Hand-over note, customer visit: mountain supply operator

The customer supplies huts, masts and building sites that have no road. A helicopter is too much for most of the loads, and mules take a day. They want a large electric cargo multirotor drone, flown and maintained by their own crews. They will take 30 a year.

What they need:
- Carry 200 kg, for 20 minutes in the air fully loaded.
- Take off at no more than 650 kg, the limit of their flight permit.
- Hang the load from their existing cradle. It has four pick-up points, 1,170 mm apart lengthwise and 308 mm across, each bolted through two 8.5 mm holes. The box is up to 1.0 m long and 0.7 m wide; box and cradle together are up to 0.65 m high, and go under the aircraft while it stands on its own feet.
- Fit a landing bay of 5.5 x 5.0 m with the rotors turning, and stay under 2.0 m high.
- Travel by trailer. What sticks out must come off with hand tools, and the rest must pass a gate 1.5 m wide.
- Batteries are changed by hand between flights, without lifting the aircraft. No single battery over 30 kg.
- One dead motor, or the loss of half the power supply, must not bring it down.
- Ground crew must be able to stop it from outside the rotors, and to make it electrically dead by hand before they work on it.
- Wind up to force 5 and light rain. Normal touchdown is at 0.5 m/s on hard ground.
- The pilot must be able to tell nose from tail by eye.
- Between flights it is shown to visitors in the base's hall. Each aircraft needs loose stands that raise its feet by at least 350 mm.

Their mechanics will replace motors, propellers and controllers themselves, at the base.

# The design

**What it has to lift**

The mass budget is 450 kg for the aircraft with batteries. Adding up the pieces gives more, about 480 kg and 10 kg of cable. I size for the heavier case: 690 kg loaded, 6,770 N, or 564 N for each of twelve rotors.

Estimated hover speed is 1,950 rpm and top speed 2,433 rpm, so full thrust is (2,433/1,950)² = 1.56 times the weight. That gives 880 N a rotor.

**Where the rotors go**

| Choice | Option | At the brief's limits | Result |
|---|---|---|---|
| Rotors | Six coaxial pairs | 1,575 mm discs, 11.7 m² | Chosen |
| | Four coaxial pairs | 2.3 m discs clear of the hull; less power, but about 87 N·m a motor in hover against 48, and a lost motor takes an eighth of the lift | Rejected |
| | Twelve single rotors in a ring | 1.2 m discs, 13.6 m², about 7% less power; needs carriers ahead of and behind the hull | Rejected: twelve pods to carry, against six |
| Carrier | One boom a side on two struts | Two roots a side, at the main frames | Chosen |
| | Six arms from the hull | The middle arms root in the battery doors | Rejected |

Each boom is two 1,760 mm spans that meet at the middle pod with 15° of sweep. Neighbouring discs clear each other by about 175 mm. The struts leave the boom 860 mm from the middle pod and go down between two discs.

With one motor dead, its mate gives 880 N and the opposite pair is throttled to match. The other four pairs then carry (6,770 - 1,760)/4 = 1,250 N each, of 1,760 available.

**Yaw**

Drag torque alone gives about 0.09 N·m per newton of thrust. At the end pods the motors are canted 4°, which adds 0.14 N·m. The rotation senses are chosen so that the two add. A dowel and a notch let each mount lean one way only.

**The rotor drive**

| | Needed | Available |
|---|---|---|
| Torque in hover, upper / lower | 43 / 52 N·m (estimate) | 55 rated |
| Torque at top speed | 52 x 1.56 = 81 N·m | 95 peak |
| Controller current | 86 A peak | 100 A |
| Axial load on bearings | 880 N | two 6205, 59 mm apart |

There is no gearbox: the propeller sits on the motor's bell. The lower propellers have 34 inches of pitch against 28, because they work in the upper ones' wash. The propeller plate is closed in the middle, so that no rain stands in the shaft's bore.

**Boom, strut and root at full thrust**

- Boom, 96 x 132 x 2.5 mm: 1,760 N x 0.90 m / 33 cm³ = 48 MPa at the strut's weld. Welded 6061 yields at about 110. This is the static load only; the weld's fatigue life under the rotors' vibration must be worked out before release.
- Each strut carries 2,640 N, centred 526 mm outboard of the main pin: 1,390 N·m. The two pins are 98 mm apart, so the 12 mm pin takes 14 kN, or 63 MPa in double shear.
- Each root block sits between two frame plates. The outer plate straddles the keel's end and is welded 30 mm down its outer wall.

**Energy and its two halves**

At 30 kg a battery, 200 kg of batteries needs at least seven packs. Eight of 25 kg split evenly, four behind each side door. They hold 8 x 355 V x 14.5 Ah = 41.2 kWh.

Hover takes (43 + 52) N·m x 204 rad/s x 6 = 116 kW at the shafts, and about 133 kW from the packs, which is 375 A. Each side has its own contactor and 12 V converter. The load bars are tied, so one side can feed all motors at 94 A a pack, under the 150 A fuses.

The lower discs turn about 1.1 m above the ground, so a radio stop opens both contactors. Two hand-held transmitters work it. A key switch on the stern opens every pack's own contactor.

**Pieces, materials and processes for 30 aircraft a year**

| Pieces | Material | Process | What it asks of the shape |
|---|---|---|---|
| Frame plates, floor, deck, spines | 6061 | Laser, welded | Flat, few thicknesses |
| Keels, rails, beams | 6061 | Sawn box tube | Straight, square ends |
| Boom spans | 6061 | Extruded | One section throughout |
| Pods, struts, legs | A356 | Sand-cast hollow | Draft, even walls, core prints |
| Strut lugs and fittings, cargo lugs | 7075 | Milled | Reach from a few sides |
| Motor mount, base, bell | 6061 | Turned, then milled | Round about one axis |
| Nose and tail shell | PA6 | Rotomoulded | Closed shape, cut open afterwards |
| Top cover, belly pan, doors | ABS | Formed sheet | Releases one way |
| Controller clamps | PA6-GF30 | Injection-moulded | Cored out, one draw direction |
| Bus bars | Copper | Laser, tinned; plus bars coated in epoxy | Flat |
| Stands | S235 | Laser, sawn, welded | Vented posts |

The skins have 6 mm holes for M4 screws. The 586 mm top cover grows about 1 mm more than the frame over 30 °C, and the holes allow 1 mm each way. The PA6 shells also swell with moisture, and their holes have yet to be sized for that.

Bought: stators and magnet rings, bearings, propellers, controllers, packs, contactors, fuses, aerials, radar, latches and buffers.

**Cables**

Six power leads and two CAN leads run through each hollow lug, strut and boom. They lie in a ring 26 mm across, inside a 34 mm grommet. A coupler behind the door unplugs them. The controllers sit outside on the boom, with fins along the downwash, and their leads have slack to be plugged outside the window.

**Assembly and service**

1. Weld the frame, then machine the strut seats.
2. Fit the electrics while the frame is open, and varnish the plus bars' joints before the guard goes on.
3. Slide on nose and tail, and fit the belly pan.
4. Bolt on cargo lugs, landing gear and strut lugs.
5. Lower each finished boom onto its lugs and pin it with two shoulder screws at each strut.
6. Slide in the packs; close doors, cover and hatches; fit the propellers.

**Check against the brief**

- 200 kg payload: the thrust covers it; hover to be tested. The height of the customer's sites isn't in these sums. Thin air costs thrust and flight time, so we must ask for it and work out both anew.
- 650 kg take-off: **missed**, about 690 kg. Within the permit it carries about 160 kg. At least 40 kg must come out of the frame and castings, with their strength worked out anew; if it can't, would the customer take 160 kg a flight?
- 20 minutes loaded: **missed** in hover, 41.2 kWh / 133 kW = 18.6 minutes to empty, without reserve. At 650 kg hover would take 133 x (650/690)^1.5 = 122 kW, or 20.3 minutes to empty, so the packs also need cells with more energy for their weight that still give 94 A. Whether these can be bought is to be checked.
- Cradle: met, four lugs at 1,170 x 308 mm. Load space: met, 724 mm over the cross bars, 1,130 mm between the skids and about 770 mm between the legs, level with the lugs' tips.
- Bay and height: met, 4.98 x 4.46 m and 1.73 m over the turning discs.
- 1.5 m gate: met, 1.33 m over the lugs with the booms off. Each boom weighs about 75 kg, so it takes a hoist or several people. Held under its spans alone it would tip inboard, so two bought trestles of adjustable height, not in the model yet, come with each aircraft. Before the pins are drawn, one stands at each strut, with a padded block under the span and another, about 200 mm lower and cut to the slope, under the strut.
- Battery under 30 kg: met, 25 kg. A pack that slid out freely could drop from one hand. After 110 mm the groove in its underside ends at a stop on the keel, with 235 of its 345 mm still on the floor. Raised 4 mm, with both hands, it passes over the stop.
- Dead motor: thrust suffices for an emergency landing, with up to about 81 N·m on a motor rated at 55; control and heating to be tested. Half the supply lost: met on current in hover if packs or a contactor drop out, with half the energy left. A short on a load bar isn't covered, since the tie has no fuse of its own. A fuse wouldn't save the six motors on that bar, so the plus bars are coated in epoxy, their posts and screws are brushed with insulating varnish once they are tight, and the tie has a sleeve over its silicone. That only makes a short less likely, so this point stays open: would the customer accept it?
- Stop and isolation: both fitted; the radio stop's range is to be tested. The controllers' capacitors can hold their charge after the key is turned, so the waiting time must be got from their maker and marked at the switch. A button on the stern would stand in a 0.4 m lane between the rear discs, so a second hand-held transmitter comes with each aircraft instead. One dead receiver would leave all motors fed through the tie, so the crew's check-list for each flight has them try the radio stop and see that it opens both contactors.
- Wind and rain: to be tested. The motors are open to the air, and the doors' vents have only a screen with 6 mm holes, so they need baffles, and the windings a rain-proof coating.
- Touchdown at 0.5 m/s: to be tested. The gear is stiff and is estimated to yield from about 0.85 m/s.
- Nose and tail: met, red front and white rear.
- Stands: met, 410 mm.
- Repairs at the base: met. A propeller and a controller are held by four screws each, a motor by eight; its leads are unplugged at the controller and drawn out.

Weak spots: the lower motors hover within 3 N·m of their rating, on an estimate. If the propellers' measured torque is above that rating, they need a larger motor. The booms probably have vibration modes near 30 and 60 Hz, inside the rotors' range, so the first aircraft needs a vibration survey. Hover turns at 1,950/60 = 32.5 Hz and its blades pass at 65 Hz, so the spans' section must first be worked out anew to keep both modes clear, which may cost weight.

The model that follows doesn't have the lighter frame and castings, the packs with more energy, the spans' new section or the vents' baffles and the windings' coating. All four hold up its release, and so does the fatigue life of the spans' welds.

design.py (build123d, millimetres) builds the pieces and their assembly, and ends with product, the parts list, where each made piece names the folder of its shop programs. Its other words: bodies: what moves as one, the first standing still; joins: how the copies of a body hold; joints: a tree, each at 0 in the pose drawn; cables: drawn only; order: each copy with the way it comes from, and how far; show: about six seconds of the product at work; carries: the load of its use; yearly: how many are made in a year; spec: the ratings, loads, sizes and flows of such a product; drives: what moves each axis; tools: tool points with their payload; balances: it walks, flies, swims or balances. Part 1 of 4:

FILE: design.py
"""Twelve-rotor cargo drone for 200 kg of load, on its four display stands. The red nose points to +x."""
from functools import cache
from math import acos, atan2, copysign, cos, degrees, hypot, pi, radians, sin, tan

from build123d import *


UP, DOWN = (Align.CENTER, Align.CENTER, Align.MIN), (Align.CENTER, Align.CENTER, Align.MAX)
CORNERS = ((1, -1), (1, 1), (-1, -1), (-1, 1))  # signs of x and y: front right, front left, rear right, rear left

BELLY_Z, WAIST_Z, SHOULDER_Z, TAIL_DECK_Z, CROWN_Z = 1372, 1490, 1712, 1698, 1895
HULL_Y, CROWN_Y = 488, 150
CHINE_R, CROWN_R, SHOULDER_R, SKIN, SEAM = 55, 110, 18, 3, 1.2
BOND = 0.2  # epoxy between metals, elastic adhesive under small parts, non-setting sealant under the screwed skins; none is drawn
CHEEK_X, HIP_X = 715, -745  # where the sides turn in toward nose and tail
NOSE, CHIN, TAIL, RUMP = (1260, 75, SHOULDER_Z), (1120, 90, 1497), (-1290, 120, 1652), (-1232, 130, 1488)
FRONT_CROWN, REAR_CROWN, NAPE = (220, CROWN_Y, CROWN_Z), (-450, CROWN_Y, CROWN_Z), (-880, 120, 1705)  # the flat top
HEART = Vector(0, 0, 1600)
# Three points of each facet on the left side
CHIN_FACET = ((CHEEK_X, 0, BELLY_Z), (CHEEK_X, 1, BELLY_Z), CHIN)
BROW_FACET = ((NOSE[0], 0, NOSE[2]), NOSE, FRONT_CROWN)
TEMPLE_FACET = ((CHEEK_X, HULL_Y, SHOULDER_Z), NOSE, FRONT_CROWN)
ROOF_FACET = ((0, HULL_Y, SHOULDER_Z), FRONT_CROWN, REAR_CROWN)
NAPE_FACET = ((NAPE[0], 0, NAPE[2]), NAPE, REAR_CROWN)
STERN_FACET = ((TAIL[0], 0, TAIL[2]), TAIL, RUMP)
TUB_FACETS = (((0, 0, BELLY_Z), (1, 0, BELLY_Z), (0, 1, BELLY_Z)), ((0, HULL_Y, WAIST_Z), (1, HULL_Y, WAIST_Z), (0, HULL_Y, SHOULDER_Z)),
              ((CHEEK_X, HULL_Y, WAIST_Z), (CHEEK_X, HULL_Y, SHOULDER_Z), NOSE), ((CHEEK_X + 25, HULL_Y, WAIST_Z), CHIN, NOSE), CHIN_FACET,
              ((NOSE[0], 0, NOSE[2]), NOSE, CHIN), ((HIP_X, HULL_Y, WAIST_Z), RUMP, TAIL), ((HIP_X, 0, BELLY_Z), (HIP_X, 1, BELLY_Z), RUMP), STERN_FACET)
HUMP_FACETS = (((0, 0, CROWN_Z), (1, 0, CROWN_Z), (0, 1, CROWN_Z)), ROOF_FACET, TEMPLE_FACET, BROW_FACET, NAPE_FACET, ((-620, HULL_Y, SHOULDER_Z), NAPE, REAR_CROWN))
TAIL_DECK_FACET = ((HIP_X, 0, TAIL_DECK_Z), (HIP_X, 1, TAIL_DECK_Z), TAIL)
NOSE_SEAM, TAIL_SEAM = 184, -404  # top cover and belly pan lie between them
SKIN_HOLE, SEAM_SCREW, SEAM_SCREW_YS = 6, 10, (230, 360)  # the skins grow and shrink under their flanged M4 screws; a row on each side of a seam
KEEL_SCREW_XS, STRAP_SCREW_XS = tuple(115 * k for k in range(-3, 4)), tuple(65 + 70 * k for k in range(4))  # in the belly: along each keel, and along the middle
SIDE_SCREW_X, SIDE_SCREW_ZS = 548, (1460, 1545, 1670)  # beside each strut's root
ROOF_SCREWS, ROOF_SCREW_PITCH, DOUBLER = ((-130, 324), (230, 378)), (15, 68), (46, 84)  # two rows of three over the middle and over the front of a door, in a doubler

# Side doors
DOOR_Z0, DOOR_Z1, DOOR_REAR = 1398, 1745, -495
DOOR_OUTLINE = ((DOOR_REAR, DOOR_Z0), (445, DOOR_Z0), (518, 1487), (340, DOOR_Z1), (DOOR_REAR, DOOR_Z1))
DOOR_CORNERS = (45, 25, 60, 14, 14)
SCOOP, SCOOP_DEEP, SCOOP_SLOPE, SCOOP_R = ((-470, 1442), (478, 1442), (340, 1664), (-470, 1664)), 20, 35, 10
DOOR_VENT, VENT_R = ((190, 1492), (385, 1492), (312, 1607), (122, 1607)), 12
SCREEN_T, SCREEN_LAP, SCREEN_HOLE, SCREEN_PITCH = 0.91, 8, 6, 9
HANDLE_AT, HANDLE_SPAN = (-60, 1550), 140
LATCHES, LATCH_D = ((468, 1592), (-513, 1524)), 16
LEDGE_T, LEDGE_LAP, LEDGE_Z, LEDGE_END = 1.52, 12, (1480, 1630), 532
SILL, SILL_X, SEAL_D, STRIKE = (536, 36.5), -110, 10, (10, 0.4)  # a door's long edges lie on magnetic seals
LATCH_WING, LATCH_TAIL = 22, 15

# Hatches of the nose, on their facets: x along the facet, y across
BROW_HATCH, CHIN_HATCH = ((560, 290), (1040, 135)), ((770, 165), (1010, 95))  # x and half width at both ends
BROW_HATCH_T, CHIN_HATCH_T, HATCH_LAP, HATCH_OVER = 2, 1.52, 26, 0.14  # over: what paint and the formed sheet add under the screws
AERIAL_AT, AERIAL_Z, PEDESTAL_D = (-690, -78), 1835, 92
CROWN_AERIAL_X = 130  # far enough from the other to give the heading
TAIL_LAMP_Z = 1612
SWITCH_Z, SWITCH_D = 1550, 22  # master switch under the lamp

# Display stands
STAND_H, STAND_PLATE, STAND_POST, STAND_GAP = 410, (240, 200, 15.88), (50, 140, 3), 80

BUFFER_H, BUFFER_XS = 22, (935, 1003)
TRACK_Y, SKID_W, SKID_T, SKID_EDGE, SKID_BEND = 595, 60, 25, 8, 50
SKID_CHANNEL = (1080, 44, 20, 12)  # milled into the underside between the cross bars
FOOT_Z, RAIL_Z = STAND_H + BUFFER_H + SKID_T / 2, 511  # the skid's middle line at the feet and between them
HEEL_X, TOE_X, RAMP, TOE_RISE, TOE_LEN = 868, 1046, 45, 35, 55
SKID_END = Vector(TOE_X + TOE_LEN * cos(radians(TOE_RISE)), -TRACK_Y, FOOT_Z + TOE_LEN * sin(radians(TOE_RISE)))
BAR_X, BAR, SHOE, SHOE_BOLT_X, SHOE_TONGUE = 620, (70, 20, 2), (144, 64, 29), 26, 50
LEG_X, LEG_Y, LEG_TOE_IN, LEG_WALL, LEG_LID, LEG_ROOM_END = 562, 415, 8, 4.5, 12, -720
LEG_TOP, LEG_CHORD = Vector(LEG_X, -LEG_Y, BELLY_Z), Vector(cos(radians(LEG_TOE_IN)), sin(radians(LEG_TOE_IN)), 0)
LEG_PLANE = Plane(LEG_TOP, x_dir=LEG_CHORD, z_dir=(SKID_END - LEG_TOP).cross(LEG_CHORD))  # the front right leg's middle plane, in which its rows lie
LEG_ROOT, LEG_SHIN = (0, 0, 0, 156, 33), (574, -778, 0, 29, 25)  # x, y, turn of the section, half width, half thickness
KNEE_AT, KNEE_R, KNEE = (557, -845), 50, ((36, 23, 26), (12, 23, 27.5), (-12, 23, 29), (-36, 22, 30), (-60, 21, 31))  # turn, half width, half thickness
LEG_TOE = (478, -947, KNEE[-1][0], 16, 32)
LEG_FLAT = Rot(0, 0, degrees(atan2(-LEG_SHIN[1], LEG_SHIN[0] + LEG_SHIN[3] - LEG_ROOT[3])))  # the piece lies flat, its leading edge along x
LEG_PLACE = LEG_PLANE.location * LEG_FLAT.inverse()
LEG_PAD, LEG_PAD_AT, LEG_WINDOW = (196, 110, SKIN + BOND), (570, 375), (110, 22, -33)  # the pad passes the skin, and is bedded on epoxy shim
LEG_SEAT = Plane((LEG_PAD_AT[0], -LEG_PAD_AT[1], BELLY_Z + LEG_PAD[2]), x_dir=(1, 0, 0), z_dir=(0, 0, 1))
LEG_FLARE = ((0, 7, 4, 216, 116), (0, 7, 11, 216, 116), (16, -42, 38, 180, 36))  # the flange on the inner side: x, y, depth under the seat, length, width
LEG_BOLTS, LEG_GRIP, LEG_RECESS = ((-80, 17), (0, 17), (80, 17), (-40, 41), (40, 41)), 13, 23  # five M10 in two rows, driven from below
LEG_WASHER, LEG_BOLT_LEN = (20, 2), 30
LEG_TIP = Plane(SKID_END, x_dir=(0, 1, 0), z_dir=(-cos(radians(TOE_RISE)), 0, -sin(radians(TOE_RISE))))
LEG_PRINT_YS, LEG_PLUG_D = (-300, -610), 22  # the core is held through the inner face too; plugs are welded in and ground flush

BOOM_Z, MID_Y, SPAN, SWEEP = 1800, 1455, 1760, 15
BOOM_W, BOOM_H, BOOM_R, BOOM_WALL = 96, 132, 34, 2.5
SOCKET, SPIGOT, SPIGOT_WALL, PIN_AT = 140, 215, 6, 200  # from a pod's axis: the seam, the spigot's end, its four screws
POD_D, POD_H, POD_WALL, POD_BORE, POD_SEAT, POD_BLEND, DRAFT = 130, 264, 5.5, 120, 47, 18, 1
POD_LAND, POD_MOUTH_R = 2, POD_BLEND + SPIGOT_WALL  # behind each seat; a stub's mouth follows the blend outside, so that the wall stays even
POD_SCREW_ROWS, LAMP_STEM = (12, 34), 22  # from the pod's ends; four screws in each row, staggered
DOWEL, DOWEL_TURN, DOWEL_Z, DOWEL_OUT = (4, 8), 22.5, -4, 2  # it stands in a notch of the pod's bore, so that a mount leans one way only
CLAMP_AT, CLAMP_W, CLAMP_T, CLAMP_H, CLAMP_EAR, CLAMP_GAP, CLAMP_SCREW, CLAMP_SEAT = (157, 357), 62, 11, 170, 22, 1, (16, 77), 14
CLAMP_FLATS = (48, 68)  # half the height of the flat on the half with the heads and on the one with the pilot holes
CLAMP_WALL, CLAMP_BOSSES, CLAMP_HOLES, ESC_NUT_BOSS = 3, (15, 11), (5.8, 4.4), 11  # cored out between ribs
ESC_AT, ESC_BODY, ESC_PLATE, ESC_BOSS, ESC_SCREW_Z = sum(CLAMP_AT) / 2, (176, 88, 38), (218, 70, 3), (56, 46, 16), 26
ESC_SOCKET_H = 4
ESC_SOCKETS = {"phase": ((-18, 4), (-18, -6), (-18, -16)), "power": ((18, 5), (18, 16)), "bus": ((-4, 16), (4, -16)), "lamp": ((0, 0),)}  # on the boss's inner face
TAPE_AT, TAPE_W = SPAN - 414, 50  # foil tape on the front right boom

# Struts: square to their boom, in a frame whose x runs inboard from the boom's axis
STRUT_AT, STRUT_DROP, STRUT_KNEE, STRUT_BEND, STRUT_RUN, STRUT_WALL = 860, 26, 112, 400, 492, 4
STRUT_END = Pos(STRUT_KNEE, 0, 0) * Rot(0, STRUT_DROP, 0) * Pos(STRUT_RUN, 0, 0)  # where the fitting begins; x along the strut
STRUT_WINDOW, MOUTH_WALL = (46, 42, 20), 6  # cable way into the boom; the wall as cast where the fitting's seat is milled
FITTING_R, FITTING_COLLAR, FITTING_SPIGOT, FITTING_NOSE = 12, 18, 58, 30
MAIN_PIN, LOCK_PIN, WAY_D, WAY_Z = (100, -36), (42, 43), 38, 4
PINS, PIN_SHOULDER, PIN_SEAT = ((16, 12, 18, 24, 11), (12, 10, 16, 18, 9)), 70, 10  # ISO 7379: shoulder, thread and its length, head and its height
FITTING_SCREWS = ((-30, 28), (-30, -28))
LUG_W, LUG_H, LUG_Z, LUG_FLANGE, LUG_BASE, LUG_WAY_Z = 48, 160, 1540, 16, 793, 1550
LUG_BOLT, LUG_EYES, LUG_WAY_DEEP, LUG_WEB, LUG_RIM, LUG_WAIST = (36, 62), (22, 15), 145, 10, 6, 92
LUG_WINDOW = (571, 685)
FAIRING_ROOT, FAIRING_TIP, FAIRING_AT, FAIRING_WALL = (132, 1440, 1648), (92, 1472, 1634), (775, 661), 3  # width, bottom, top

# Rotor drives: twelve outrunners, each with its propeller on its bell. z = 0 is the foot, and z runs toward the propeller
CANT, MOUNT_RISE, MOUNT_D, MOUNT_WALL, MOUNT_FLOOR, MOUNT_GRIP = 4, 7, 128, 7, 5, 8  # grip: what the foot screws clamp
MOTOR_D, BELL_TOP, SEAT_D, SEAT_TOP, RING_Z, RING_BORE = 151.5, 106, 70, 110, (13, 95), 145
BELL_Z, BELL_SKIN, RIM_BORE, VENTS, VENT_CUTTER, VENT_DEEP, VENT_H, VANE_T = 88, 4, 139, 12, 40, 10, 6, 5
FOOT_D, FOOT_T, PILOT_D, PILOT_H, FOOT_FINS = 120, 12, 60, 3, 24
FOOT_PCD, AIR_PCD, AIR_D, LEAD_SLEEVE = 88, 86, 17, (14, 30)  # four M8 and, between them, four holes for air and leads, one with a sleeve
TOWER_D, STEP_D, STEP_Z, TOWER_BORE = 62, 68, 24, 46
BEARING, BEARING_Z, BEARING_RINGS = (25, 52, 15), (14, 73), (33.6, 34.2)  # 6205
BEARING_SEAT = BEARING[1] - 0.04  # P7, for bearings of clearance C4: the aluminium tower still grips them at 85 C
SLIP, SHAFT_SEAT = 0.08, BEARING[0] + 0.04  # play for retaining compound: of stator and magnet ring, and of the shaft in the bell
KEYS, KEY_W, PEG, LOCK_WASHER = 6, 12, (12, AIR_D - 0.2), (10.7, 16.6, 2.5)  # the ring's keys drive the bell, and the stator's peg stands in an air hole
KEY_PCD, KEY_BORE, KEY_BOSS = 135, 126, 11  # an M4 screw draws each key to a boss of the bell
SPACER_D, SPACER_COLLAR = 31, (TOWER_BORE - 1, 4)  # the collar keeps the spacer in line until the shaft comes
HUB_D, SHAFT_HEAD, SHAFT_BORE, SHAFT_THREAD, SPACER_BORE, RETAINER_BORE, RETAINER_T = 32, (30, 10), (16, 60), 24, 25.2, 10.5, 4
STATOR_D, STACK_Z, TEETH, MAGNETS = 136, (32, 82), 36, 42
PROP_D, PROP_HUB, PROP_PCD, PROP_PLATE = 1575, (84, 38), 50, (72, 3.04)
UPPER_PITCH, LOWER_PITCH = 711, 864  # 28 and 34 inches: the lower propeller works in the upper one's wash
BLADE = ((24, 54, 26, 3), (62, 64, 23, 10), (105, 88, 16, 20), (160, 120, 13, 28), (215, 132, 12, 0), (300, 126, 10, 0), (400, 110, 8, 0),
         (500, 93, 6.5, 0), (600, 76, 5, 0), (690, 59, 4, 0), (750, 42, 3, 0), (787.5, 16, 2, 0))  # radius, chord, thickness, angle where it isn't that of the pitch
# Pods: front right, front left, rear right, rear left, middle right, middle left
# Yaw: a newton of thrust gives about 0.09 N m of drag torque. At the end pods the cant adds 0.14 N m to it; the middle pairs lean inward and steer by drag alone
FRONT_LEAN, REAR_LEAN = 45, -135  # from the boom's line: inboard at the front, outboard at the rear
LEANS = (SWEEP + FRONT_LEAN, -SWEEP - FRONT_LEAN, -180 - SWEEP - REAR_LEAN, 180 + SWEEP + REAR_LEAN, 90, -90)  # the heading toward which both motors lean
UPPER_TURNS = (-1, 1, -1, 1, -1, 1)  # 1: anticlockwise from above; the lower one turns the other way
PARKED = ((220, 240), (151, 306), (320, 315), (310, 219), (174, 301), (150, 22))  # headings of the upper and the lower propeller

SHEET_T, DECK_T, WALL_T, TAPPED_T, OUTER_T = 3.04, 3.42, 1.9, 4.76, 4.76
FRAME_XS, FRAME_YS, OUTER_TOP = (570, 676), (482, 456), 1665  # the inner and the outer plate of a main frame stand outside these faces
KEEL, KEEL_Y, KEEL_Z = (60, 40, 4), 410, BELLY_Z + SKIN + BOND  # lower longerons
FLOOR_Z = KEEL_Z + KEEL[1]
SADDLE = (30, 6, 5)  # an outer plate reaches down each keel's outer wall: depth, width at the tip, radius over the keel's corner
RAIL, RAIL_Y, DECK_Z = (40, 40, 2.5), 390, 1732  # upper longerons; their top is the deck's underside
BEAM_XS, SPINE_Y, ROOT_T, ROOT_STOCK = (-360, 0, 360), 52, 24, 1
BOW, BOW_BEND = (40, 6), 20  # the strap under each seam of the top cover
CLEAT, STRAP_W = (32, 1450, 1680), 24  # they take the screws of the skins beside the struts and in the middle of the belly
CARGO_T, CARGO_W, CARGO_Y, CARGO_Z, CARGO_BOLT_ZS = 30, 46, 154, (1272, 1470), (1410, 1450)
CARGO_X = FRAME_XS[0] + CARGO_T / 2
PACK, PACK_PITCH, PACK_Y, PACK_TAB = (176, 345, 268), 180, 60, (50, 34, 6)  # 96 cells in series, 14.5 Ah
PACK_STOP, PACK_STOP_AT, PACK_GROOVE, PACK_DRAW, PACK_LIFT = (30, 6.5), (50, 428), (40, 5), 110, 4.5  # a pack can be drawn out that far, and is then lifted over its stop
SOCKET_Z, PACK_SOCKET, SOCKET_SCREW_X = 1610, (64, 44), 44
FLOOR_X, DECK_X, DECK_Y = 380, 400, 400
PACK_XS = tuple(PACK_PITCH * (k - 1.5) for k in range(4))
PACK_Z, PACK_SCREW_Y, DECK_TOP = FLOOR_Z + SHEET_T, 422, DECK_Z + DECK_T
SHELF_Z, SHELF, GUSSET, GUSSET_Y = 1560, (340, 480, 200), (220, 110), 95  # avionics shelf in the nose: length, width at both ends
BACKING, BACKING_Y = (2 * (FRAME_XS[1] - LEG_PAD_AT[0]), 60, 16), 350  # welded to the keel and to both plates of a main frame: it takes the leg bolts
HATCH_NUT, PACK_NUT, NUT_HEAD = (4, 6, 10, SKIN), (6, 9, 15, KEEL[2]), (13, 1.5)  # rivet nuts: thread, body, length, grip. Drawn without the bulge that is set behind the wall
CLINCH = {4: (5.4, 7.9, 2), 6: (8.7, 11, 4)}  # self-clinching nuts: shank, body, height
SPINE_WINDOW, SIGNAL_WINDOW, POWER_WINDOW, HUB_WINDOW = (-40, 1450, 40, 1690), (72, 1490, 200, 1690), (305, 1480, 405, 1640), (120, 1560, 235, 1630)  # where cables pass a frame plate
WINDOW_R, TRIM, GROMMET = 14, (1.5, 4), (34, 46, 14)  # edge trim: thickness and lip; grommet: bore, flange and length

BAR_T, BAR_RISE, BAR_W, PACK_BAR_W = 4.76, 56, 24, 20
BAR_Z, PACK_BAR_Y, LOAD_BAR_Y, TERMINAL_X, TERMINAL_H, TERMINAL_STUD, INSULATOR_STUD = DECK_TOP + BAR_RISE, 42, 150, 14, 30, 16, 10
CONTACTOR_X, CONTACTOR_POST, INSULATOR_XS, TAP_X, MINUS_TAP_XS = SILL_X, 20, (-140, 145), -200, (-176, -224)
FUSE_BLOCK, FUSE_BLOCK_X, FUSE_POST_X = (90, 96, BAR_RISE - 6), 195, 165  # from the contactor: all twelve fuses lie under the top cover
RETURN_BLOCK, RETURN_BLOCK_X, RETURN_POST_X = (50, 108, BAR_RISE - 6), 350, 341
GUARD_T, GUARD_RISE, GUARD_POST_XS, GUARD_POST_Y = 2, 76, (-245, 25, 220), 72  # a clear sheet over the bars and their studs
ROW_Y, CONVERTER, CONVERTER_X, REMOTE, REMOTE_X, POWER_BOARD, POWER_BOARD_X = 260, (96, 58, 28), -90, (60, 44, 20), -290, (90, 64), 70
COUPLER, COUPLER_AT, COUPLER_COLUMNS, COUPLER_ROWS = (40, 84, 68), (250, 1550), (35, 57), (30, 10, -10, -30)  # where a boom's leads are unplugged, behind the door
FLIGHT_BOARD, BOARD_T, BOARD_EDGE, POST_H = (90, 70), 1.6, 4.5, 12
TRAY, TRAY_X, TRAY_MOUNT, ISOLATOR_H, FLIGHT_BOARD_AT = (210, 200), 805, (92, 88), 15, (-32, 42)
CAN_HUB, RADIO, RECEIVER, RADAR, HUB_AT, RADIO_X, RECEIVER_X = (70, 50, 18), (70, 50, 26), (46, 70, 18), (90, 76, 18), (770, 160), 970, 58
BOARD_PLUGS = {"supply": (-36, -14), "contactor": (-36, 10), "stop": (-14, 24), "lamp": (18, 24), "link": (36, 0), "packs": (5, -24),  # on the power board
               "power": (-36, 0), "bus": (36, 0), "radio": (0, -27)}  # on the flight board
EAR, EAR_T = 9, 3  # the mounting ears of a module: the screw's distance from its body, and their thickness


# ---- Hull ----
def facet_plane(facet, side=1):
    """The plane of a facet, looking outward; side -1 is its twin on the right."""
    a, b, c = (Vector(x, side * y, z) for x, y, z in facet)
    normal = (b - a).cross(c - a).normalized()
    normal = normal if normal.dot(a - HEART) > 0 else -normal
    return Plane(a, x_dir=Vector(1, 0, 0) - normal * normal.X, z_dir=normal)


def on_facet(facet, x, y, side=1):
    """A place on a facet, above or below (x, y), with z outward."""
    plane = facet_plane(facet, side)
    n, o = plane.z_dir, plane.origin
    return Location(Plane((x, side * y, o.Z - (n.X * (x - o.X) + n.Y * (side * y - o.Y)) / n.Z), x_dir=plane.x_dir, z_dir=n))


def faceted(facets, radius):
    """The body inside the facets, with creases of that radius, less the shoulder's radius all round."""
    planes = [facet_plane(f, side) for f in facets for side in (1, -1) if side > 0 or abs(facet_plane(f).z_dir.Y) > 1e-6]
    with BuildPart() as body:
        with Locations(HEART):
            Box(3400, 1600, 1400)
        for plane in planes:
            split(bisect_by=plane.offset(-radius), keep=Keep.BOTTOM)
        offset(amount=radius - SHOULDER_R, kind=Kind.ARC)
    return body.part


@cache
def hull_core():
    tub, hump = faceted(TUB_FACETS, CHINE_R), faceted(HUMP_FACETS, CROWN_R)
    with BuildPart() as body:
        with Locations(HEART):
            Box(3400, 1600, 1400)
        split(bisect_by=facet_plane(TAIL_DECK_FACET).offset(-SHOULDER_R), keep=Keep.BOTTOM)
        split(bisect_by=Plane.XY.offset(TAIL_DECK_Z - SHOULDER_R), keep=Keep.BOTTOM)
        split(bisect_by=Plane.YZ.offset(TAIL_SEAM), keep=Keep.BOTTOM)
        add(hump)
        add(tub, mode=Mode.INTERSECT)
    return body.part


@cache
def hull(inset=0.0):
    """The hull as one solid, or what lies that far inside its surface."""
    with BuildPart() as body:
        add(hull_core())
        offset(amount=SHOULDER_R - inset, kind=Kind.ARC)
    return body.part


def across(side, y=HULL_Y):
    """A sketch plane of x and z on the right (-1) or left (1) side; its normal points to -y."""
    return Plane.XZ.offset(-side * y)


def rounded(corners, radii, grow=0.0):
    """A polygon with round corners."""
    radii = radii if isinstance(radii, tuple) else (radii,) * len(corners)
    with BuildSketch() as outline:
        Polygon(*corners, align=None)
        for corner, radius in zip(corners, radii):
            if radius:
                fillet(outline.vertices().sort_by_distance((*corner, 0))[0], radius)
        if grow:
            offset(amount=grow)
    return outline.sketch


def hatch_outline(hatch, grow=0.0):
    (x0, y0), (x1, y1) = hatch
    return rounded(((x0, -y0), (x1, -y1), (x1, y1), (x0, y0)), 45, grow)


def hatch_edge(hatch, share):
    """x and y of a screw at that share of a hatch's side."""
    (x0, y0), (x1, y1) = hatch
    return x0 + (x1 - x0) * share, y0 + (y1 - y0) * share - HATCH_LAP / 2 - 1


def brow_screws():
    (x0, _), (x1, _) = BROW_HATCH
    sides = [on_facet(TEMPLE_FACET, *hatch_edge(BROW_HATCH, share), side) for side in (1, -1) for share in (0.13, 0.32, 0.51, 0.7, 0.89)]
    return sides + [on_facet(BROW_FACET, x, 0) for x in (x0 + HATCH_LAP / 2, x1 - HATCH_LAP / 2)]


def chin_screws():
    sides = [on_facet(CHIN_FACET, *hatch_edge(CHIN_HATCH, share), side) for side in (1, -1) for share in (0.22, 0.52, 0.82)]
    return sides + [on_facet(CHIN_FACET, CHIN_HATCH[0][0] + HATCH_LAP / 2, 70 * k) for k in (-1, 0, 1)]


def seam_screws(x):
    return [Pos(x, 0, CROWN_Z), *[on_facet(ROOF_FACET, x, y, side) for side in (1, -1) for y in SEAM_SCREW_YS]]


def cover_screws():
    return seam_screws(NOSE_SEAM - SEAM_SCREW) + seam_screws(TAIL_SEAM + SEAM_SCREW)


def belly_screws(x0, x1):
    """Those between two values of x."""
    spots = [(x, side * KEEL_Y) for side in (1, -1) for x in KEEL_SCREW_XS] + [(end * x, 0) for end in (1, -1) for x in STRAP_SCREW_XS]
    return [Pos(x, y, BELLY_Z) * Rot(180, 0, 0) for x, y in spots if x0 < x < x1]


def shell_screws(end):
    """They hold the nose (1) or the tail (-1) to its bow and its cleats, and the nose to the belly's frame as well."""
    sides = [Pos(end * SIDE_SCREW_X, side * HULL_Y, z) * Rot(-90 * side, 0, 0) for side in (1, -1) for z in SIDE_SCREW_ZS]
    return sides + (seam_screws(NOSE_SEAM + SEAM_SCREW) + belly_screws(NOSE_SEAM, CHEEK_X) if end > 0 else seam_screws(TAIL_SEAM - SEAM_SCREW))


def doubler_places(k):
    """On the roof over the middle (0) or the front (1) of both doors."""
    return [on_facet(ROOF_FACET, *ROOF_SCREWS[k], side) for side in (-1, 1)]


def doubler_holes():
    return [(u * ROOF_SCREW_PITCH[0], v * ROOF_SCREW_PITCH[1] / 2, 4) for v in (1, -1) for u in (-1, 0, 1)]


def roof_screws(k):
    return [place * Pos(x, y) for place in doubler_places(k) for x, y, _ in doubler_holes()]


def hatch_place(hatch, facet):
    """A hatch's own frame: on its facet, z outward."""
    return on_facet(facet, (hatch[0][0] + hatch[1][0]) / 2, 0)


def own_outline(hatch, facet):
    middle, slope = hatch_place(hatch, facet).position.X, facet_plane(facet).x_dir.X
    return hatch_outline([((x - middle) / slope, y) for x, y in hatch])


BROW_PLACE, CHIN_PLACE = hatch_place(BROW_HATCH, BROW_FACET), hatch_place(CHIN_HATCH, CHIN_FACET)


def door_opening(grow=SEAM):
    return rounded(DOOR_OUTLINE, DOOR_CORNERS, grow)


def root_window():
    return rounded(((LUG_WINDOW[0], LUG_Z - LUG_H / 2 - 4), (LUG_WINDOW[1], LUG_Z - LUG_H / 2 - 4), (LUG_WINDOW[1], LUG_Z + LUG_H / 2 + 4), (LUG_WINDOW[0], LUG_Z + LUG_H / 2 + 4)), 9)


def belly_slots(end):
    """Where two legs and two cargo lugs pass the belly, at the front (1) or the rear (-1)."""
    with BuildSketch() as slots:
        for side in (1, -1):
            with Locations((end * LEG_PAD_AT[0], side * LEG_PAD_AT[1])):
                RectangleRounded(LEG_PAD[0] + 3, LEG_PAD[1] + 3, 9)
            with Locations((end * CARGO_X, side * CARGO_Y)):
                RectangleRounded(CARGO_T + 7, CARGO_W + 7, 8.5)
    return slots.sketch


def end_shell(end):
    """The skin ahead of (1) or behind (-1) the top cover, with the openings that both have."""
    with BuildPart() as shell:
        add(hull())
        add(hull(SKIN), mode=Mode.SUBTRACT)
        split(bisect_by=Plane.YZ.offset(NOSE_SEAM if end > 0 else TAIL_SEAM), keep=Keep.TOP if end > 0 else Keep.BOTTOM)
        with BuildSketch(Plane.XZ):
            add(door_opening())
            add(root_window() if end > 0 else mirror(root_window(), Plane.YZ, mode=Mode.PRIVATE))
        extrude(amount=HULL_Y + 5, both=True, mode=Mode.SUBTRACT)
        with BuildSketch(Plane.XY.offset(BELLY_Z - 1)):
            add(belly_slots(end))
        extrude(amount=12, mode=Mode.SUBTRACT)
        with BuildSketch(Plane.XZ):
            with Locations(LATCHES[end < 0]):
                Circle(LATCH_D / 2)
        extrude(amount=HULL_Y + 5, both=True, mode=Mode.SUBTRACT)
    return drilled(shell.part, shell_screws(end), SKIN_HOLE, 5)


def drilled(part, places, d, depth, above=1.0):
    """The part with a hole at each place, along its -z."""
    with BuildPart() as piece:
        add(part)
        with Locations(*[place * Pos(0, 0, (above - depth) / 2) for place in places]):
            Cylinder(d / 2, depth + above, mode=Mode.SUBTRACT)
    return piece.part


@cache
def make_nose_shell():
    with BuildPart() as shell:
        add(end_shell(1))
        with BuildSketch(Plane.XY.offset(SHOULDER_Z)):
            add(hatch_outline(BROW_HATCH, -HATCH_LAP))
        extrude(amount=CROWN_Z - SHOULDER_Z, mode=Mode.SUBTRACT)
        with BuildSketch(Plane.XY.offset(BELLY_Z)):
            add(hatch_outline(CHIN_HATCH, -HATCH_LAP))
        extrude(amount=WAIST_Z - BELLY_Z, mode=Mode.SUBTRACT)
    return drilled(drilled(shell.part, brow_screws() + chin_screws(), HATCH_NUT[1], 6), roof_screws(1), 4.5, 5)


def aerial_foot():
    return on_facet(NAPE_FACET, *AERIAL_AT)


def aerial_places():
    return [Pos(*AERIAL_AT, AERIAL_Z), Pos(CROWN_AERIAL_X, 0, CROWN_Z)]


def on_stern(z):
    plane = facet_plane(STERN_FACET)
    return Location(Plane((TAIL[0] + (RUMP[0] - TAIL[0]) * (TAIL[2] - z) / (TAIL[2] - RUMP[2]), 0, z), x_dir=(0, 1, 0), z_dir=plane.z_dir))


@cache
def make_tail_shell():
    return drilled(drilled(end_shell(-1), [aerial_foot(), on_stern(TAIL_LAMP_Z)], 12, 6), [on_stern(SWITCH_Z)], SWITCH_D, 6)


def middle_skin():
    with BuildPart() as skin:
        add(hull())
        add(hull(SKIN), mode=Mode.SUBTRACT)
        split(bisect_by=Plane.YZ.offset(NOSE_SEAM - SEAM), keep=Keep.BOTTOM)
        split(bisect_by=Plane.YZ.offset(TAIL_SEAM + SEAM), keep=Keep.TOP)
    return skin.part


@cache
def make_top_cover():
    with BuildPart() as cover:
        add(middle_skin())
        split(bisect_by=Plane.XY.offset(DOOR_Z1 + SEAM), keep=Keep.TOP)
    return drilled(drilled(drilled(cover.part, cover_screws(), SKIN_HOLE, 5), roof_screws(0), 4.5, 5), aerial_places()[1:], 16.5, 5)


@cache
def make_belly_pan():
    with BuildPart() as pan:
        add(middle_skin())
        split(bisect_by=Plane.XY.offset(DOOR_Z0 - SEAM), keep=Keep.BOTTOM)
    return drilled(pan.part, belly_screws(TAIL_SEAM, NOSE_SEAM), SKIN_HOLE, 5)


@cache
def make_doubler():
    return sheet(rounded(rectangle(-DOUBLER[0] / 2, -DOUBLER[1] / 2, DOUBLER[0] / 2, DOUBLER[1] / 2), 6), SHEET_T, doubler_holes())


@cache
def make_brow_hatch():
    with BuildPart() as hatch:
        add(BROW_PLACE.inverse() * hull(-BROW_HATCH_T - BOND))
        add(BROW_PLACE.inverse() * hull(-BOND), mode=Mode.SUBTRACT)
        extrude(own_outline(BROW_HATCH, BROW_FACET), amount=120, both=True, mode=Mode.INTERSECT)
    return drilled(hatch.part, [BROW_PLACE.inverse() * place for place in brow_screws()], 4.5, 2, above=4)


@cache
def make_chin_hatch():
    with BuildPart() as hatch:
        with BuildSketch():
            add(own_outline(CHIN_HATCH, CHIN_FACET))
            with Locations(*[tuple((CHIN_PLACE.inverse() * place).position)[:2] for place in chin_screws()]):
                Circle(4.5 / 2, mode=Mode.SUBTRACT)
            RectangleRounded(RADAR[0] - 16, RADAR[1] - 16, 6, mode=Mode.SUBTRACT)  # the radar's window
        extrude(amount=CHIN_HATCH_T)
    return hatch.part


@cache
def door_form(inset=0.0):
    """The right side of the hull with the door's scoop sunk into it, or what lies that far inside."""
    with BuildPart() as scoop:
        with BuildSketch(across(-1, HULL_Y + 30)):
            Polygon(*SCOOP, align=None)
            offset(amount=30 / tan(radians(SCOOP_SLOPE)) - SCOOP_R / sin(radians(SCOOP_SLOPE)), kind=Kind.INTERSECTION)
        extrude(amount=SCOOP_R - SCOOP_DEEP - 30, taper=90 - SCOOP_SLOPE)
        offset(amount=SCOOP_R + inset, kind=Kind.ARC)
    with BuildPart() as form:
        add(hull(inset))
        split(bisect_by=across(-1, HULL_Y - 110), keep=Keep.TOP)
        add(scoop.part, mode=Mode.SUBTRACT)
        side = form.faces().filter_by(Plane.XZ).sort_by(Axis.Y)[0]
        fillet(side.inner_wires()[0].edges(), SCOOP_R + SKIN - inset)
    return form.part


def handle_places(side):
    return [Pos(HANDLE_AT[0] + u * HANDLE_SPAN / 2, side * (HULL_Y - SCOOP_DEEP), HANDLE_AT[1]) * Rot(-90 * side, 0, 0) for u in (-1, 1)]


@cache
def make_right_door():
    with BuildPart() as door:
        add(door_form())
        add(door_form(SKIN), mode=Mode.SUBTRACT)
        with BuildSketch(Plane.XZ):
            add(door_opening(0))
            add(rounded(DOOR_VENT, VENT_R), mode=Mode.SUBTRACT)
        extrude(amount=HULL_Y + 5, mode=Mode.INTERSECT)
    return drilled(door.part, handle_places(-1), 5.5, 5)


def mirrored(part, plane=Plane.XZ):
    with BuildPart() as twin:
        add(mirror(part, plane, mode=Mode.PRIVATE))
    return twin.part


@cache
def make_left_door():
    return mirrored(make_right_door())


@cache
def make_screen():
    """Perforated sheet, bonded behind a door's vent. It lies flat, with the hull's z as its y."""
    (x0, z0), (x1, _), (x2, z1), (x3, _) = DOOR_VENT
    rows = int((z1 - z0 - SCREEN_HOLE) / (SCREEN_PITCH * sin(radians(60)))) + 1
    holes = []
    for row in range(rows):
        z = (z0 + z1) / 2 + (row - (rows - 1) / 2) * SCREEN_PITCH * sin(radians(60))
        left, right = (a + (b - a) * (z - z0) / (z1 - z0) for a, b in ((x0, x3), (x1, x2)))
        holes += [(x, z) for k in range(-12, 36) if left + 5 < (x := x0 + (k + row % 2 / 2) * SCREEN_PITCH) < right - 5]
    rim = rounded(DOOR_VENT, VENT_R, SCREEN_LAP).face().outer_wire()
    with BuildPart() as sheet:
        extrude(Face(rim, [Wire.make_circle(SCREEN_HOLE / 2, Plane((x, z, 0))) for x, z in holes]), SCREEN_T, dir=(0, 0, 1))
    return sheet.part


def ledge(end):
    """A strip bonded inside the shell: the door rests on it, and it backs the latch."""
    (z0, z1), (x, z) = LEDGE_Z, LATCHES[end < 0]
    with BuildPart() as strip:
        with BuildSketch():
            with Locations((end * (LEDGE_END - 110), (z0 + z1) / 2)):
                Rectangle(220, z1 - z0)
            split(bisect_by=Plane.YZ.offset(DOOR_REAR + 50), keep=Keep.TOP if end > 0 else Keep.BOTTOM)
            add(door_opening(45), mode=Mode.INTERSECT)
            add(door_opening(-LEDGE_LAP), mode=Mode.SUBTRACT)
            with Locations((x, z)):
                Circle(LATCH_D / 2 + 0.25, mode=Mode.SUBTRACT)
        extrude(amount=LEDGE_T)
    return strip.part


@cache
def make_front_ledge():
    return ledge(1)


@cache
def make_rear_ledge():
    return ledge(-1)


def seal_places():
    """On the inside of the left door, near its lower and its upper edge; z points outward."""
    chine = Pos(SILL_X, HULL_Y - CHINE_R, BELLY_Z + CHINE_R) * Rot(-116, 0, 0) * Pos(0, 0, CHINE_R - SKIN - 0.25)
    return chine, on_facet(ROOF_FACET, SILL_X, 448.6) * Pos(0, 0, -SKIN)


def seal_axes():
    return [Pos((place * Pos(0, 0, -STRIKE[1] - SEAL_D / 2)).position) for place in seal_places()]


def sill_places():
    """Welded to the outside of the left keel and of the left rail."""
    return [Pos(SILL_X, y, axis.position.Z - SHEET_T / 2) for y, axis in zip((KEEL_Y + KEEL[0] / 2, RAIL_Y + RAIL[0] / 2), seal_axes())]


@cache
def make_sill():
    return sheet(panel(rectangle(-SILL[0] / 2, 0, SILL[0] / 2, SILL[1])), SHEET_T)


@cache
def make_door_seal():
    """It is pushed onto a sill's edge."""
    with BuildPart() as seal:
        with BuildSketch(Plane.YZ):
            Circle(SEAL_D / 2)
            with Locations((2 - SEAL_D / 2, 0)):
                Rectangle(SEAL_D, SHEET_T, mode=Mode.SUBTRACT)
        extrude(amount=SILL[0] / 2, both=True)
    return seal.part


@cache
def make_strike():
    with BuildPart() as strike:
        Box(SILL[0], *STRIKE, align=DOWN)
    return strike.part


@cache
def make_pedestal():
    """The satellite aerial's foot, cut to the slope of the tail. Its top face is z = 0."""
    foot = Plane(aerial_places()[0].inverse() * aerial_foot()).offset(BOND)
    with BuildPart() as pedestal:
        Cylinder(PEDESTAL_D / 2, 100, align=(Align.CENTER, Align.CENTER, Align.MAX))
        fillet(pedestal.edges().sort_by(Axis.Z)[-1], 4)
        with Locations((0, 0, -4)):
            Cylinder(PEDESTAL_D / 2 - 5, 100, align=(Align.CENTER, Align.CENTER, Align.MAX), mode=Mode.SUBTRACT)
        Hole(8.2)
        split(bisect_by=foot, keep=Keep.TOP)
    return pedestal.part


# ---- Stands and landing gear ----
@cache
def make_stand_plate():
    with BuildPart() as plate:
        with BuildSketch():
            RectangleRounded(*STAND_PLATE[:2], 4)
        extrude(amount=STAND_PLATE[2])
    return plate.part


def box_tube(width, height, wall, length, plane=Plane.XY):
    with BuildPart() as tube:
        with BuildSketch(plane):
            RectangleRounded(width, height, 1.5 * wall)
            RectangleRounded(width - 2 * wall, height - 2 * wall, 0.5 * wall, mode=Mode.SUBTRACT)
        extrude(amount=length / 2, both=True)
    return tube.part


@cache
def make_stand_post():
    vent = Pos(STAND_POST[0] / 2, 0, 0) * Rot(0, 90, 0)  # vents the weldment
    return drilled(box_tube(*STAND_POST, STAND_H - 2 * STAND_PLATE[2]), [vent], 5, 5)


def leg_section(x, y, turn, width, thick):
    """Flat faces with bevelled, rounded edges; widest in the middle plane."""
    bevel = min(0.5 * width, 50)
    land = thick - min(0.62 * thick, 0.9 * bevel)
    with BuildSketch(Plane(LEG_FLAT * Pos(x, y) * Rot(0, 0, turn) * Rot(90, 0, 0))) as outline:
        half = [(width, 0), (width - 0.04 * land, land), (width - bevel, thick)]
        top = half + [(-u, v) for u, v in half[::-1]]
        Polygon(*top, *[(u, -v) for u, v in top[-2:0:-1]], align=None)
        fillet([v for v in outline.sketch_local.vertices() if abs(v.Y) > 0.1], min(0.35 * width, 0.45 * thick))
    return outline.sketch


def leg_row(y, wall=0.0):
    """The row of the straight part at y, or of the room inside it."""
    x, _, _, width, thick = (a + (b - a) * y / LEG_SHIN[1] for a, b in zip(LEG_ROOT, LEG_SHIN))
    return x, y, 0, width - 1.35 * wall, thick - wall


@cache
def leg_body():
    knee = [(KNEE_AT[0] + KNEE_R * cos(radians(turn)), KNEE_AT[1] + KNEE_R * sin(radians(turn)), turn, *size) for turn, *size in KNEE]
    with BuildPart() as leg:
        for rows in ((leg_row(25), LEG_SHIN), (LEG_SHIN, knee[0]), knee, (knee[-1], LEG_TOE)):
            loft([leg_section(*row) for row in rows])
    return leg.part


def in_leg(plane):
    return Plane(LEG_PLACE.inverse() * plane.location)


@cache
def leg_room():
    """The hollow, with its window in the lid"""
    under_lid, (length, width, y) = in_leg(LEG_SEAT).offset(-LEG_LID - LEG_PAD[2]), LEG_WINDOW
    with BuildPart() as room:
        loft([leg_section(*leg_row(y, LEG_WALL)) for y in (10, LEG_ROOM_END)])
        split(bisect_by=under_lid, keep=Keep.BOTTOM)
        with BuildSketch(under_lid.offset(-2)):
            with Locations((0, y)):
                RectangleRounded(length, width, 8)
        extrude(amount=40)
    return room.part


@cache
def leg_flare():
    with BuildPart() as flare:
        for x, y, depth, length, width in LEG_FLARE:
            with BuildSketch(in_leg(LEG_SEAT).offset(-depth)):
                with Locations((x, y)):
                    RectangleRounded(length, width, 14)
        loft(ruled=True)
    return flare.part


@cache
def leg_casting():
    with BuildPart() as leg:
        add(leg_body())
        split(bisect_by=in_leg(LEG_SEAT).offset(-LEG_FLARE[0][2]), keep=Keep.BOTTOM)
        add(leg_flare())
        with BuildSketch(in_leg(LEG_TIP)):
            Rectangle(160, 140)
        extrude(amount=80, mode=Mode.SUBTRACT)
        with BuildSketch(in_leg(LEG_SEAT)):
            RectangleRounded(*LEG_PAD[:2], 8)
        extrude(amount=-LEG_FLARE[0][2] - 2)
        with Locations(*leg_bolts()):
            Cone(LEG_RECESS / 2, LEG_RECESS / 2 + 0.6, 18, align=UP, mode=Mode.SUBTRACT)
    return leg.part


def leg_bolts():
    """Where their heads bear."""
    return [in_leg(LEG_SEAT).location * Pos(x, y, -LEG_GRIP) * Rot(180, 0, 0) for x, y in LEG_BOLTS]


def leg_prints():
    lean = degrees(atan2(LEG_ROOT[4] - LEG_SHIN[4], -LEG_SHIN[1]))
    return [LEG_FLAT * Pos(leg_row(y)[0], y, -leg_row(y)[4]) * Rot(180 - lean, 0, 0) for y in LEG_PRINT_YS]


@cache
def make_leg():
    """Front right and rear left."""
    with BuildPart() as leg:
        add(leg_casting())
        add(leg_room(), mode=Mode.SUBTRACT)
    return drilled(drilled(leg.part, leg_bolts(), 11, LEG_GRIP + 1), leg_prints(), LEG_PLUG_D, LEG_WALL + 2)


@cache
def make_leg_plug():
    with BuildPart() as plug:
        Cylinder(LEG_PLUG_D / 2 - 0.1, SHEET_T, align=UP)
    return plug.part


@cache
def make_twin_leg():
    """Front left and rear right."""
    return mirrored(make_leg())


def skid_corners():
    """x and z of the skid's middle line, from the rear end to the front."""
    half = [(HEEL_X - (RAIL_Z - FOOT_Z) / tan(radians(RAMP)), RAIL_Z), (HEEL_X, FOOT_Z), (TOE_X, FOOT_Z), (SKID_END.X, SKID_END.Z)]
    return [(-x, z) for x, z in half[::-1]] + half


def skid_holes():
    feet = [Pos(end * x, 0, FOOT_Z + SKID_T / 2) for end in (1, -1) for x in BUFFER_XS]
    return feet + [Pos(end * BAR_X + u * SHOE_BOLT_X, 0, RAIL_Z + SKID_T / 2) for end in (1, -1) for u in (1, -1)]


@cache
def make_skid():
    with BuildPart() as skid:
        with BuildLine(Plane.XZ) as path:
            FilletPolyline(*skid_corners(), radius=SKID_BEND)
        with BuildSketch(Plane(path.line @ 0, x_dir=(0, 1, 0), z_dir=path.line % 0)):
            RectangleRounded(SKID_W, SKID_T, SKID_EDGE)
        sweep()
        with BuildSketch(Plane.XY.offset(RAIL_Z - SKID_T / 2)):
            RectangleRounded(*SKID_CHANNEL[:2], SKID_CHANNEL[3])
        extrude(amount=SKID_CHANNEL[2], mode=Mode.SUBTRACT)
    return drilled(skid.part, skid_holes(), 9, SKID_T + 1)


@cache
def make_cross_bar():
    return box_tube(*BAR, 2 * TRACK_Y - SHOE[1], Plane.XZ)


@cache
def make_shoe():
    """Sits on the skid; its tongue, toward +y, is bonded into the cross bar."""
    length, width, height = SHOE
    with BuildPart() as shoe:
        with BuildSketch():
            RectangleRounded(length, width, 8)
        with BuildSketch(Plane.XY.offset(8)):
            RectangleRounded(length - 8, width, 8)
        with BuildSketch(Plane.XY.offset(height)):
            with Locations((0, 6)):
                RectangleRounded(length - 54, width - 12, 8)
        loft(ruled=True)
        with BuildSketch(Plane.XZ.offset(1 - width / 2)):
            with Locations((0, height / 2)):
                RectangleRounded(BAR[0] - 2 * BAR[2] - 0.6, BAR[1] - 2 * BAR[2] - 0.6, 2)
        extrude(amount=-SHOE_TONGUE)
        chamfer(shoe.faces().sort_by(Axis.Y)[-1].edges(), 1)
    return drilled(shoe.part, [Pos(u * SHOE_BOLT_X, 0) * Rot(180, 0, 0) for u in (1, -1)], 9, 20)  # for M8 inserts


@cache
def make_buffer():
    """Conical rubber foot with an M8 stud; z = 0 is the face that bears on the skid."""
    with BuildPart() as buffer:
        Cone(17, 23, BUFFER_H, align=(Align.CENTER, Align.CENTER, Align.MAX))
        fillet(buffer.edges().sort_by(Axis.Z)[0], 3)
        Cylinder(4, SKID_T + 13, align=UP)
    return buffer.part

# ---- Booms, pods and struts ----
def boom_section(grow=0.0):
    with BuildSketch() as outline:
        RectangleRounded(BOOM_W + 2 * grow, BOOM_H + 2 * grow, BOOM_R + grow)
    return outline.sketch


def drafted_section(width, height, radius):
    """A rounded rectangle whose two sides of that height lean in by the draft from their middle."""
    inner = width / 2 - height / 2 * tan(radians(DRAFT + 0.2))
    corners = ((width / 2, 0), (inner, height / 2), (-inner, height / 2), (-width / 2, 0), (-inner, -height / 2), (inner, -height / 2))
    return rounded(corners, (0, radius, radius, 0, radius, radius))


def spigot_screws(x):
    return [Pos(x, 0, 0) * Rot(90 * k, 0, 0) * Pos(0, 0, (BOOM_H, BOOM_W)[k % 2] / 2) for k in range(4)]


def boom_windows():
    """x, side, sizes and corner of the cable windows; the inner side is +y."""
    size = (ESC_BOSS[0] + 2, ESC_BOSS[1] + 2, 9)
    return [(ESC_AT, 1, size), (STRUT_AT, 1, STRUT_WINDOW), (SPAN - ESC_AT, 1, size), (SPAN - ESC_AT, -1, size)]


@cache
def make_boom():
    """x runs from the middle pod's axis to the end pod's."""
    with BuildPart() as boom:
        with BuildSketch(Plane.YZ.offset(SOCKET + BOND)):
            add(boom_section())
            add(boom_section(-BOOM_WALL), mode=Mode.SUBTRACT)
        extrude(amount=SPAN - 2 * (SOCKET + BOND))
        for x, side, size in boom_windows():
            with BuildSketch(across(side, BOOM_W / 2)):
                with Locations((x, 0)):
                    RectangleRounded(*size)
            extrude(amount=8, both=True, mode=Mode.SUBTRACT)
    return drilled(boom.part, spigot_screws(PIN_AT) + spigot_screws(SPAN - PIN_AT), 5.5, 5)


def barrel(stock=0.0, grow=0.0):
    """The pod's outside, with its draft from the middle."""
    waist = POD_D / 2 + POD_H / 2 * tan(radians(DRAFT)) + grow
    with BuildPart() as body:
        with BuildSketch(Plane.XZ):
            end = waist - (POD_H / 2 + stock) * tan(radians(DRAFT))
            Polygon((0, -POD_H / 2 - stock), (end, -POD_H / 2 - stock), (waist, 0), (end, POD_H / 2 + stock), (0, POD_H / 2 + stock), align=None)
        revolve(axis=Axis.Z)
    return body.part


def stub_plane(heading, x):
    return Plane(Rot(0, 0, heading) * Plane.YZ.offset(x).location)


def pod_body(headings, stock=0.0):
    """The barrel with a blended stub and a spigot toward each heading. stock is left on the ends and the spigots."""
    with BuildPart() as pod:
        add(barrel(stock), rotation=(0, 0, 90))
        for heading in headings:
            with BuildSketch(stub_plane(heading, 0)):
                add(drafted_section(BOOM_W, BOOM_H, BOOM_R))
            extrude(amount=SOCKET - (10 if stock else 0))
        fillet([e for e in pod.edges() if POD_D / 2 < hypot((e @ 0.5).X, (e @ 0.5).Y) < POD_D / 2 + 3 and 1 < abs((e @ 0.5).Z) < BOOM_H / 2 + 1 and e.geom_type != GeomType.LINE], POD_BLEND)
        for heading in headings:
            if stock:
                with BuildSketch(stub_plane(heading, SOCKET - 10)):
                    add(drafted_section(BOOM_W, BOOM_H, BOOM_R))
                extrude(amount=SPIGOT - SOCKET + 10 + stock)
            else:
                with BuildSketch(stub_plane(heading, SOCKET)):
                    add(boom_section(-BOOM_WALL - BOND))
                extrude(amount=SPIGOT - SOCKET)
                chamfer(pod.faces().filter_by(stub_plane(heading, 0)).sort_by(Axis((0, 0, 0), stub_plane(heading, 0).z_dir))[-1].edges(), 0.8)
    return pod.part


def pod_room(headings, past=1.0, stock=0.0):
    """What the core leaves hollow"""
    with BuildPart() as room:
        with BuildSketch(Plane.YZ):
            seat, belly, z, end = POD_BORE / 2 - (stock or 1), POD_D / 2 + 1.5 - POD_WALL, POD_H / 2 - POD_SEAT - POD_LAND, POD_H / 2 + past
            with BuildLine():
                Polyline((seat, z), (seat, end), (0, end), (0, -end), (seat, -end), (seat, -z))
                ThreePointArc((seat, -z), (belly, 0), (seat, z))
            make_face()
        revolve(axis=Axis.Z)
        for heading in headings:
            with BuildSketch(stub_plane(heading, 0)):
                add(boom_section(-BOOM_WALL - SPIGOT_WALL))
            extrude(amount=SPIGOT + past)
        fillet([e for e in room.edges() if hypot((e @ 0.5).X, (e @ 0.5).Y) < POD_D / 2 and abs((e @ 0.5).X) > 1 and abs((e @ 0.5).Z) < BOOM_H / 2], POD_MOUTH_R)
    return room.part


def pod_screws():
    """Eight round one end of a pod: z = 0 is that end, and each place's z points outward."""
    return [Rot(0, 0, 45 * k) * Pos(POD_D / 2 + (POD_SCREW_ROWS[k % 2] + 4) * tan(radians(DRAFT)), 0, -POD_SCREW_ROWS[k % 2]) * Rot(0, 90, 0) for k in range(8)]


def pod_ends():
    return [Rot(turn, 0, 0) * Pos(0, 0, POD_H / 2) for turn in (0, 180)]


def lamp_place(heading):
    return Rot(0, 0, heading) * Pos(POD_D / 2 + POD_H / 2 * tan(radians(DRAFT)), 0, 0) * Rot(0, 90, 0)


def pod_spigot_screws(headings):
    return [Rot(0, 0, heading) * place for heading in headings for place in spigot_screws(PIN_AT)]


def pod_notches(lean):
    """The middle of each notch's round end, on the pod's end face."""
    return [Rot(0, 0, lean) * end * Rot(0, 0, DOWEL_TURN) * Pos(POD_BORE / 2 + 1.1, 0) for end in pod_ends()]


def notch_outline():
    with BuildSketch() as outline:
        with Locations((-4, 0)):
            SlotCenterToCenter(8, DOWEL[0] + 0.3)
    return outline.sketch


def pod(headings, lamp, lean):
    screws = [end * place for end in pod_ends() for place in pod_screws()]
    with BuildPart() as housing:
        add(pod_body(headings))
        add(pod_room(headings, stock=2), mode=Mode.SUBTRACT)
        with Locations(*pod_ends()):
            CounterSinkHole(POD_BORE / 2, POD_BORE / 2 + 0.5, POD_SEAT, 90)  # the motor mounts' seats
        for place in pod_notches(lean):
            extrude(place * notch_outline(), amount=DOWEL_Z - DOWEL[0] / 2 - 0.5, mode=Mode.SUBTRACT)
    part = drilled(housing.part, screws, 5.5, 8)
    return drilled(drilled(part, [lamp_place(lamp)], LAMP_STEM, 10), pod_spigot_screws(headings), 5, 12)


FRONT_POD, REAR_POD = (((180,), 0, lean) for lean in (FRONT_LEAN, REAR_LEAN))  # headings of the stubs, of the lamp and of the motors' lean
MID_POD = ((SWEEP, 180 - SWEEP), -90, 90)


@cache
def make_front_pod():
    return pod(*FRONT_POD)


@cache
def make_rear_pod():
    """The front pod's casting, with its notches on the other side."""
    return pod(*REAR_POD)


@cache
def make_mid_pod():
    return pod(*MID_POD)


@cache
def make_pod_lamp():
    """Navigation lamp with a long eight-sided lens. Its stem points to -z, and x runs along the pod."""
    with BuildPart() as lamp:
        for z, length, width in ((-5, 80, 46), (3, 72, 38), (9, 44, 16)):
            with BuildSketch(Plane.XY.offset(z)):
                add(rounded(((length / 2, 0.1 * width), (0.24 * length, width / 2), (-0.24 * length, width / 2), (-length / 2, 0.1 * width),
                             (-length / 2, -0.1 * width), (-0.24 * length, -width / 2), (0.24 * length, -width / 2), (length / 2, -0.1 * width)), 0))
        loft(ruled=True)
        add(lamp_place(0).inverse() * barrel(grow=BOND), mode=Mode.SUBTRACT)
        with Locations((0, 0, 2)):
            Cylinder(LAMP_STEM / 2 - 0.2, 14, align=DOWN)
    return lamp.part


def clamp_outline(flat):
    side, top = BOOM_W / 2 + CLAMP_T, CLAMP_H / 2
    return rounded(((CLAMP_GAP / 2, -top), (CLAMP_EAR, -top), (side, -flat), (side, flat), (CLAMP_EAR, top), (CLAMP_GAP / 2, top)), (0, 4, 4, 4, 4, 0))


def clamp_screws(y=CLAMP_SEAT):
    """Where the heads bear, in the half on +y."""
    return [Pos(u * CLAMP_SCREW[0], y, v * CLAMP_SCREW[1]) * Rot(-90, 0, 0) for u in (1, -1) for v in (1, -1)]


def clamp_taps():
    return [Pos(0, BOOM_W / 2 + CLAMP_T, z) * Rot(-90, 0, 0) for z in (ESC_SCREW_Z, -ESC_SCREW_Z)]


@cache
def clamp_block(flat):
    """The outside of a half on +y, with its draft."""
    with BuildPart() as block:
        with BuildSketch(Plane.XZ.offset(-CLAMP_GAP / 2)):
            Rectangle(CLAMP_W, CLAMP_H)
        extrude(amount=-BOOM_W, taper=DRAFT)
        extrude(Plane.YZ * clamp_outline(flat), amount=CLAMP_W, both=True, mode=Mode.INTERSECT)
    return block.part


def clamp_inside(flat):
    """What lies under a half's skin."""
    with BuildPart() as inside:
        with BuildSketch(Plane.YZ):
            add(clamp_outline(flat))
            Rectangle(20, CLAMP_H)
            offset(amount=-CLAMP_WALL)
        extrude(amount=CLAMP_W, both=True)
    return inside.part


def clamp_pockets(flat, boss, controller):
    with BuildPart() as pockets:
        with BuildSketch(Plane.XZ):
            Rectangle(CLAMP_W - 2 * CLAMP_WALL, CLAMP_H - 2 * CLAMP_WALL)
            with GridLocations(2 * CLAMP_SCREW[0], 0, 2, 1):
                Rectangle(CLAMP_WALL - 1.5, CLAMP_H, mode=Mode.SUBTRACT)
            with GridLocations(2 * CLAMP_SCREW[0], 2 * CLAMP_SCREW[1], 2, 2):
                Circle(boss / 2, mode=Mode.SUBTRACT)
            with GridLocations(0, 2 * ESC_SCREW_Z, 1, 2):
                Rectangle(CLAMP_W, CLAMP_WALL - 1.5, mode=Mode.SUBTRACT)
                if controller:
                    Circle(ESC_NUT_BOSS / 2, mode=Mode.SUBTRACT)
        extrude(amount=-BOOM_W / 2 - CLAMP_T, taper=DRAFT)
        add(clamp_inside(flat), mode=Mode.INTERSECT)
    return pockets.part


def clamp_pins(y, d, draft):
    """The mould's four pins on the screws' axes, from y outward."""
    with BuildPart() as pins:
        with Locations(*clamp_screws(y)):
            Cone(d / 2, d / 2 + BOOM_W / 2 * tan(radians(draft)), BOOM_W / 2, align=UP)
    return pins.part


def clamp_recesses():
    return clamp_pins(CLAMP_SEAT, 10, DRAFT)


@cache
def clamp_half(flat, boss, controller):
    """Half a band round the boom, on +y; its mouth opens a little."""
    with BuildPart() as clamp:
        add(clamp_block(flat))
        with BuildSketch(Plane.YZ):
            add(boom_section())
            Polygon(*[(y, way * (BOOM_H / 2 + rise)) for way in (1, -1) for y, rise in ((0, 0.3), (BOOM_W / 2 - BOOM_R, 0))[::-way]], align=None)
        extrude(amount=CLAMP_W, both=True, mode=Mode.SUBTRACT)
        add(clamp_pockets(flat, boss, controller), mode=Mode.SUBTRACT)
    return drilled(clamp.part, clamp_taps(), 5, CLAMP_T + 1) if controller else clamp.part


@cache
def make_clamp():
    """The half that takes the four screws' heads."""
    with BuildPart() as clamp:
        add(clamp_half(CLAMP_FLATS[0], CLAMP_BOSSES[0], controller=True))
        add(clamp_recesses(), mode=Mode.SUBTRACT)
        add(clamp_pins(0, CLAMP_HOLES[0], -0.6), mode=Mode.SUBTRACT)
    return clamp.part


def nut_half(controller):
    """The half in which the screws form their threads; its pilot holes run on to its skin."""
    with BuildPart() as clamp:
        add(clamp_half(CLAMP_FLATS[1], CLAMP_BOSSES[1], controller))
        add(clamp_pins(0, CLAMP_HOLES[1], -0.6) & clamp_inside(CLAMP_FLATS[1]), mode=Mode.SUBTRACT)
    return clamp.part


@cache
def make_clamp_cap():
    """The plain half, outside at the middle pod."""
    return nut_half(controller=False)


@cache
def make_clamp_back():
    """The same at an end pod, where it carries the second controller."""
    return nut_half(controller=True)


def esc_screws():
    return [Pos(x * (CLAMP_AT[1] - ESC_AT), y * ESC_SCREW_Z, ESC_PLATE[2]) for x in (1, -1) for y in (1, -1)]
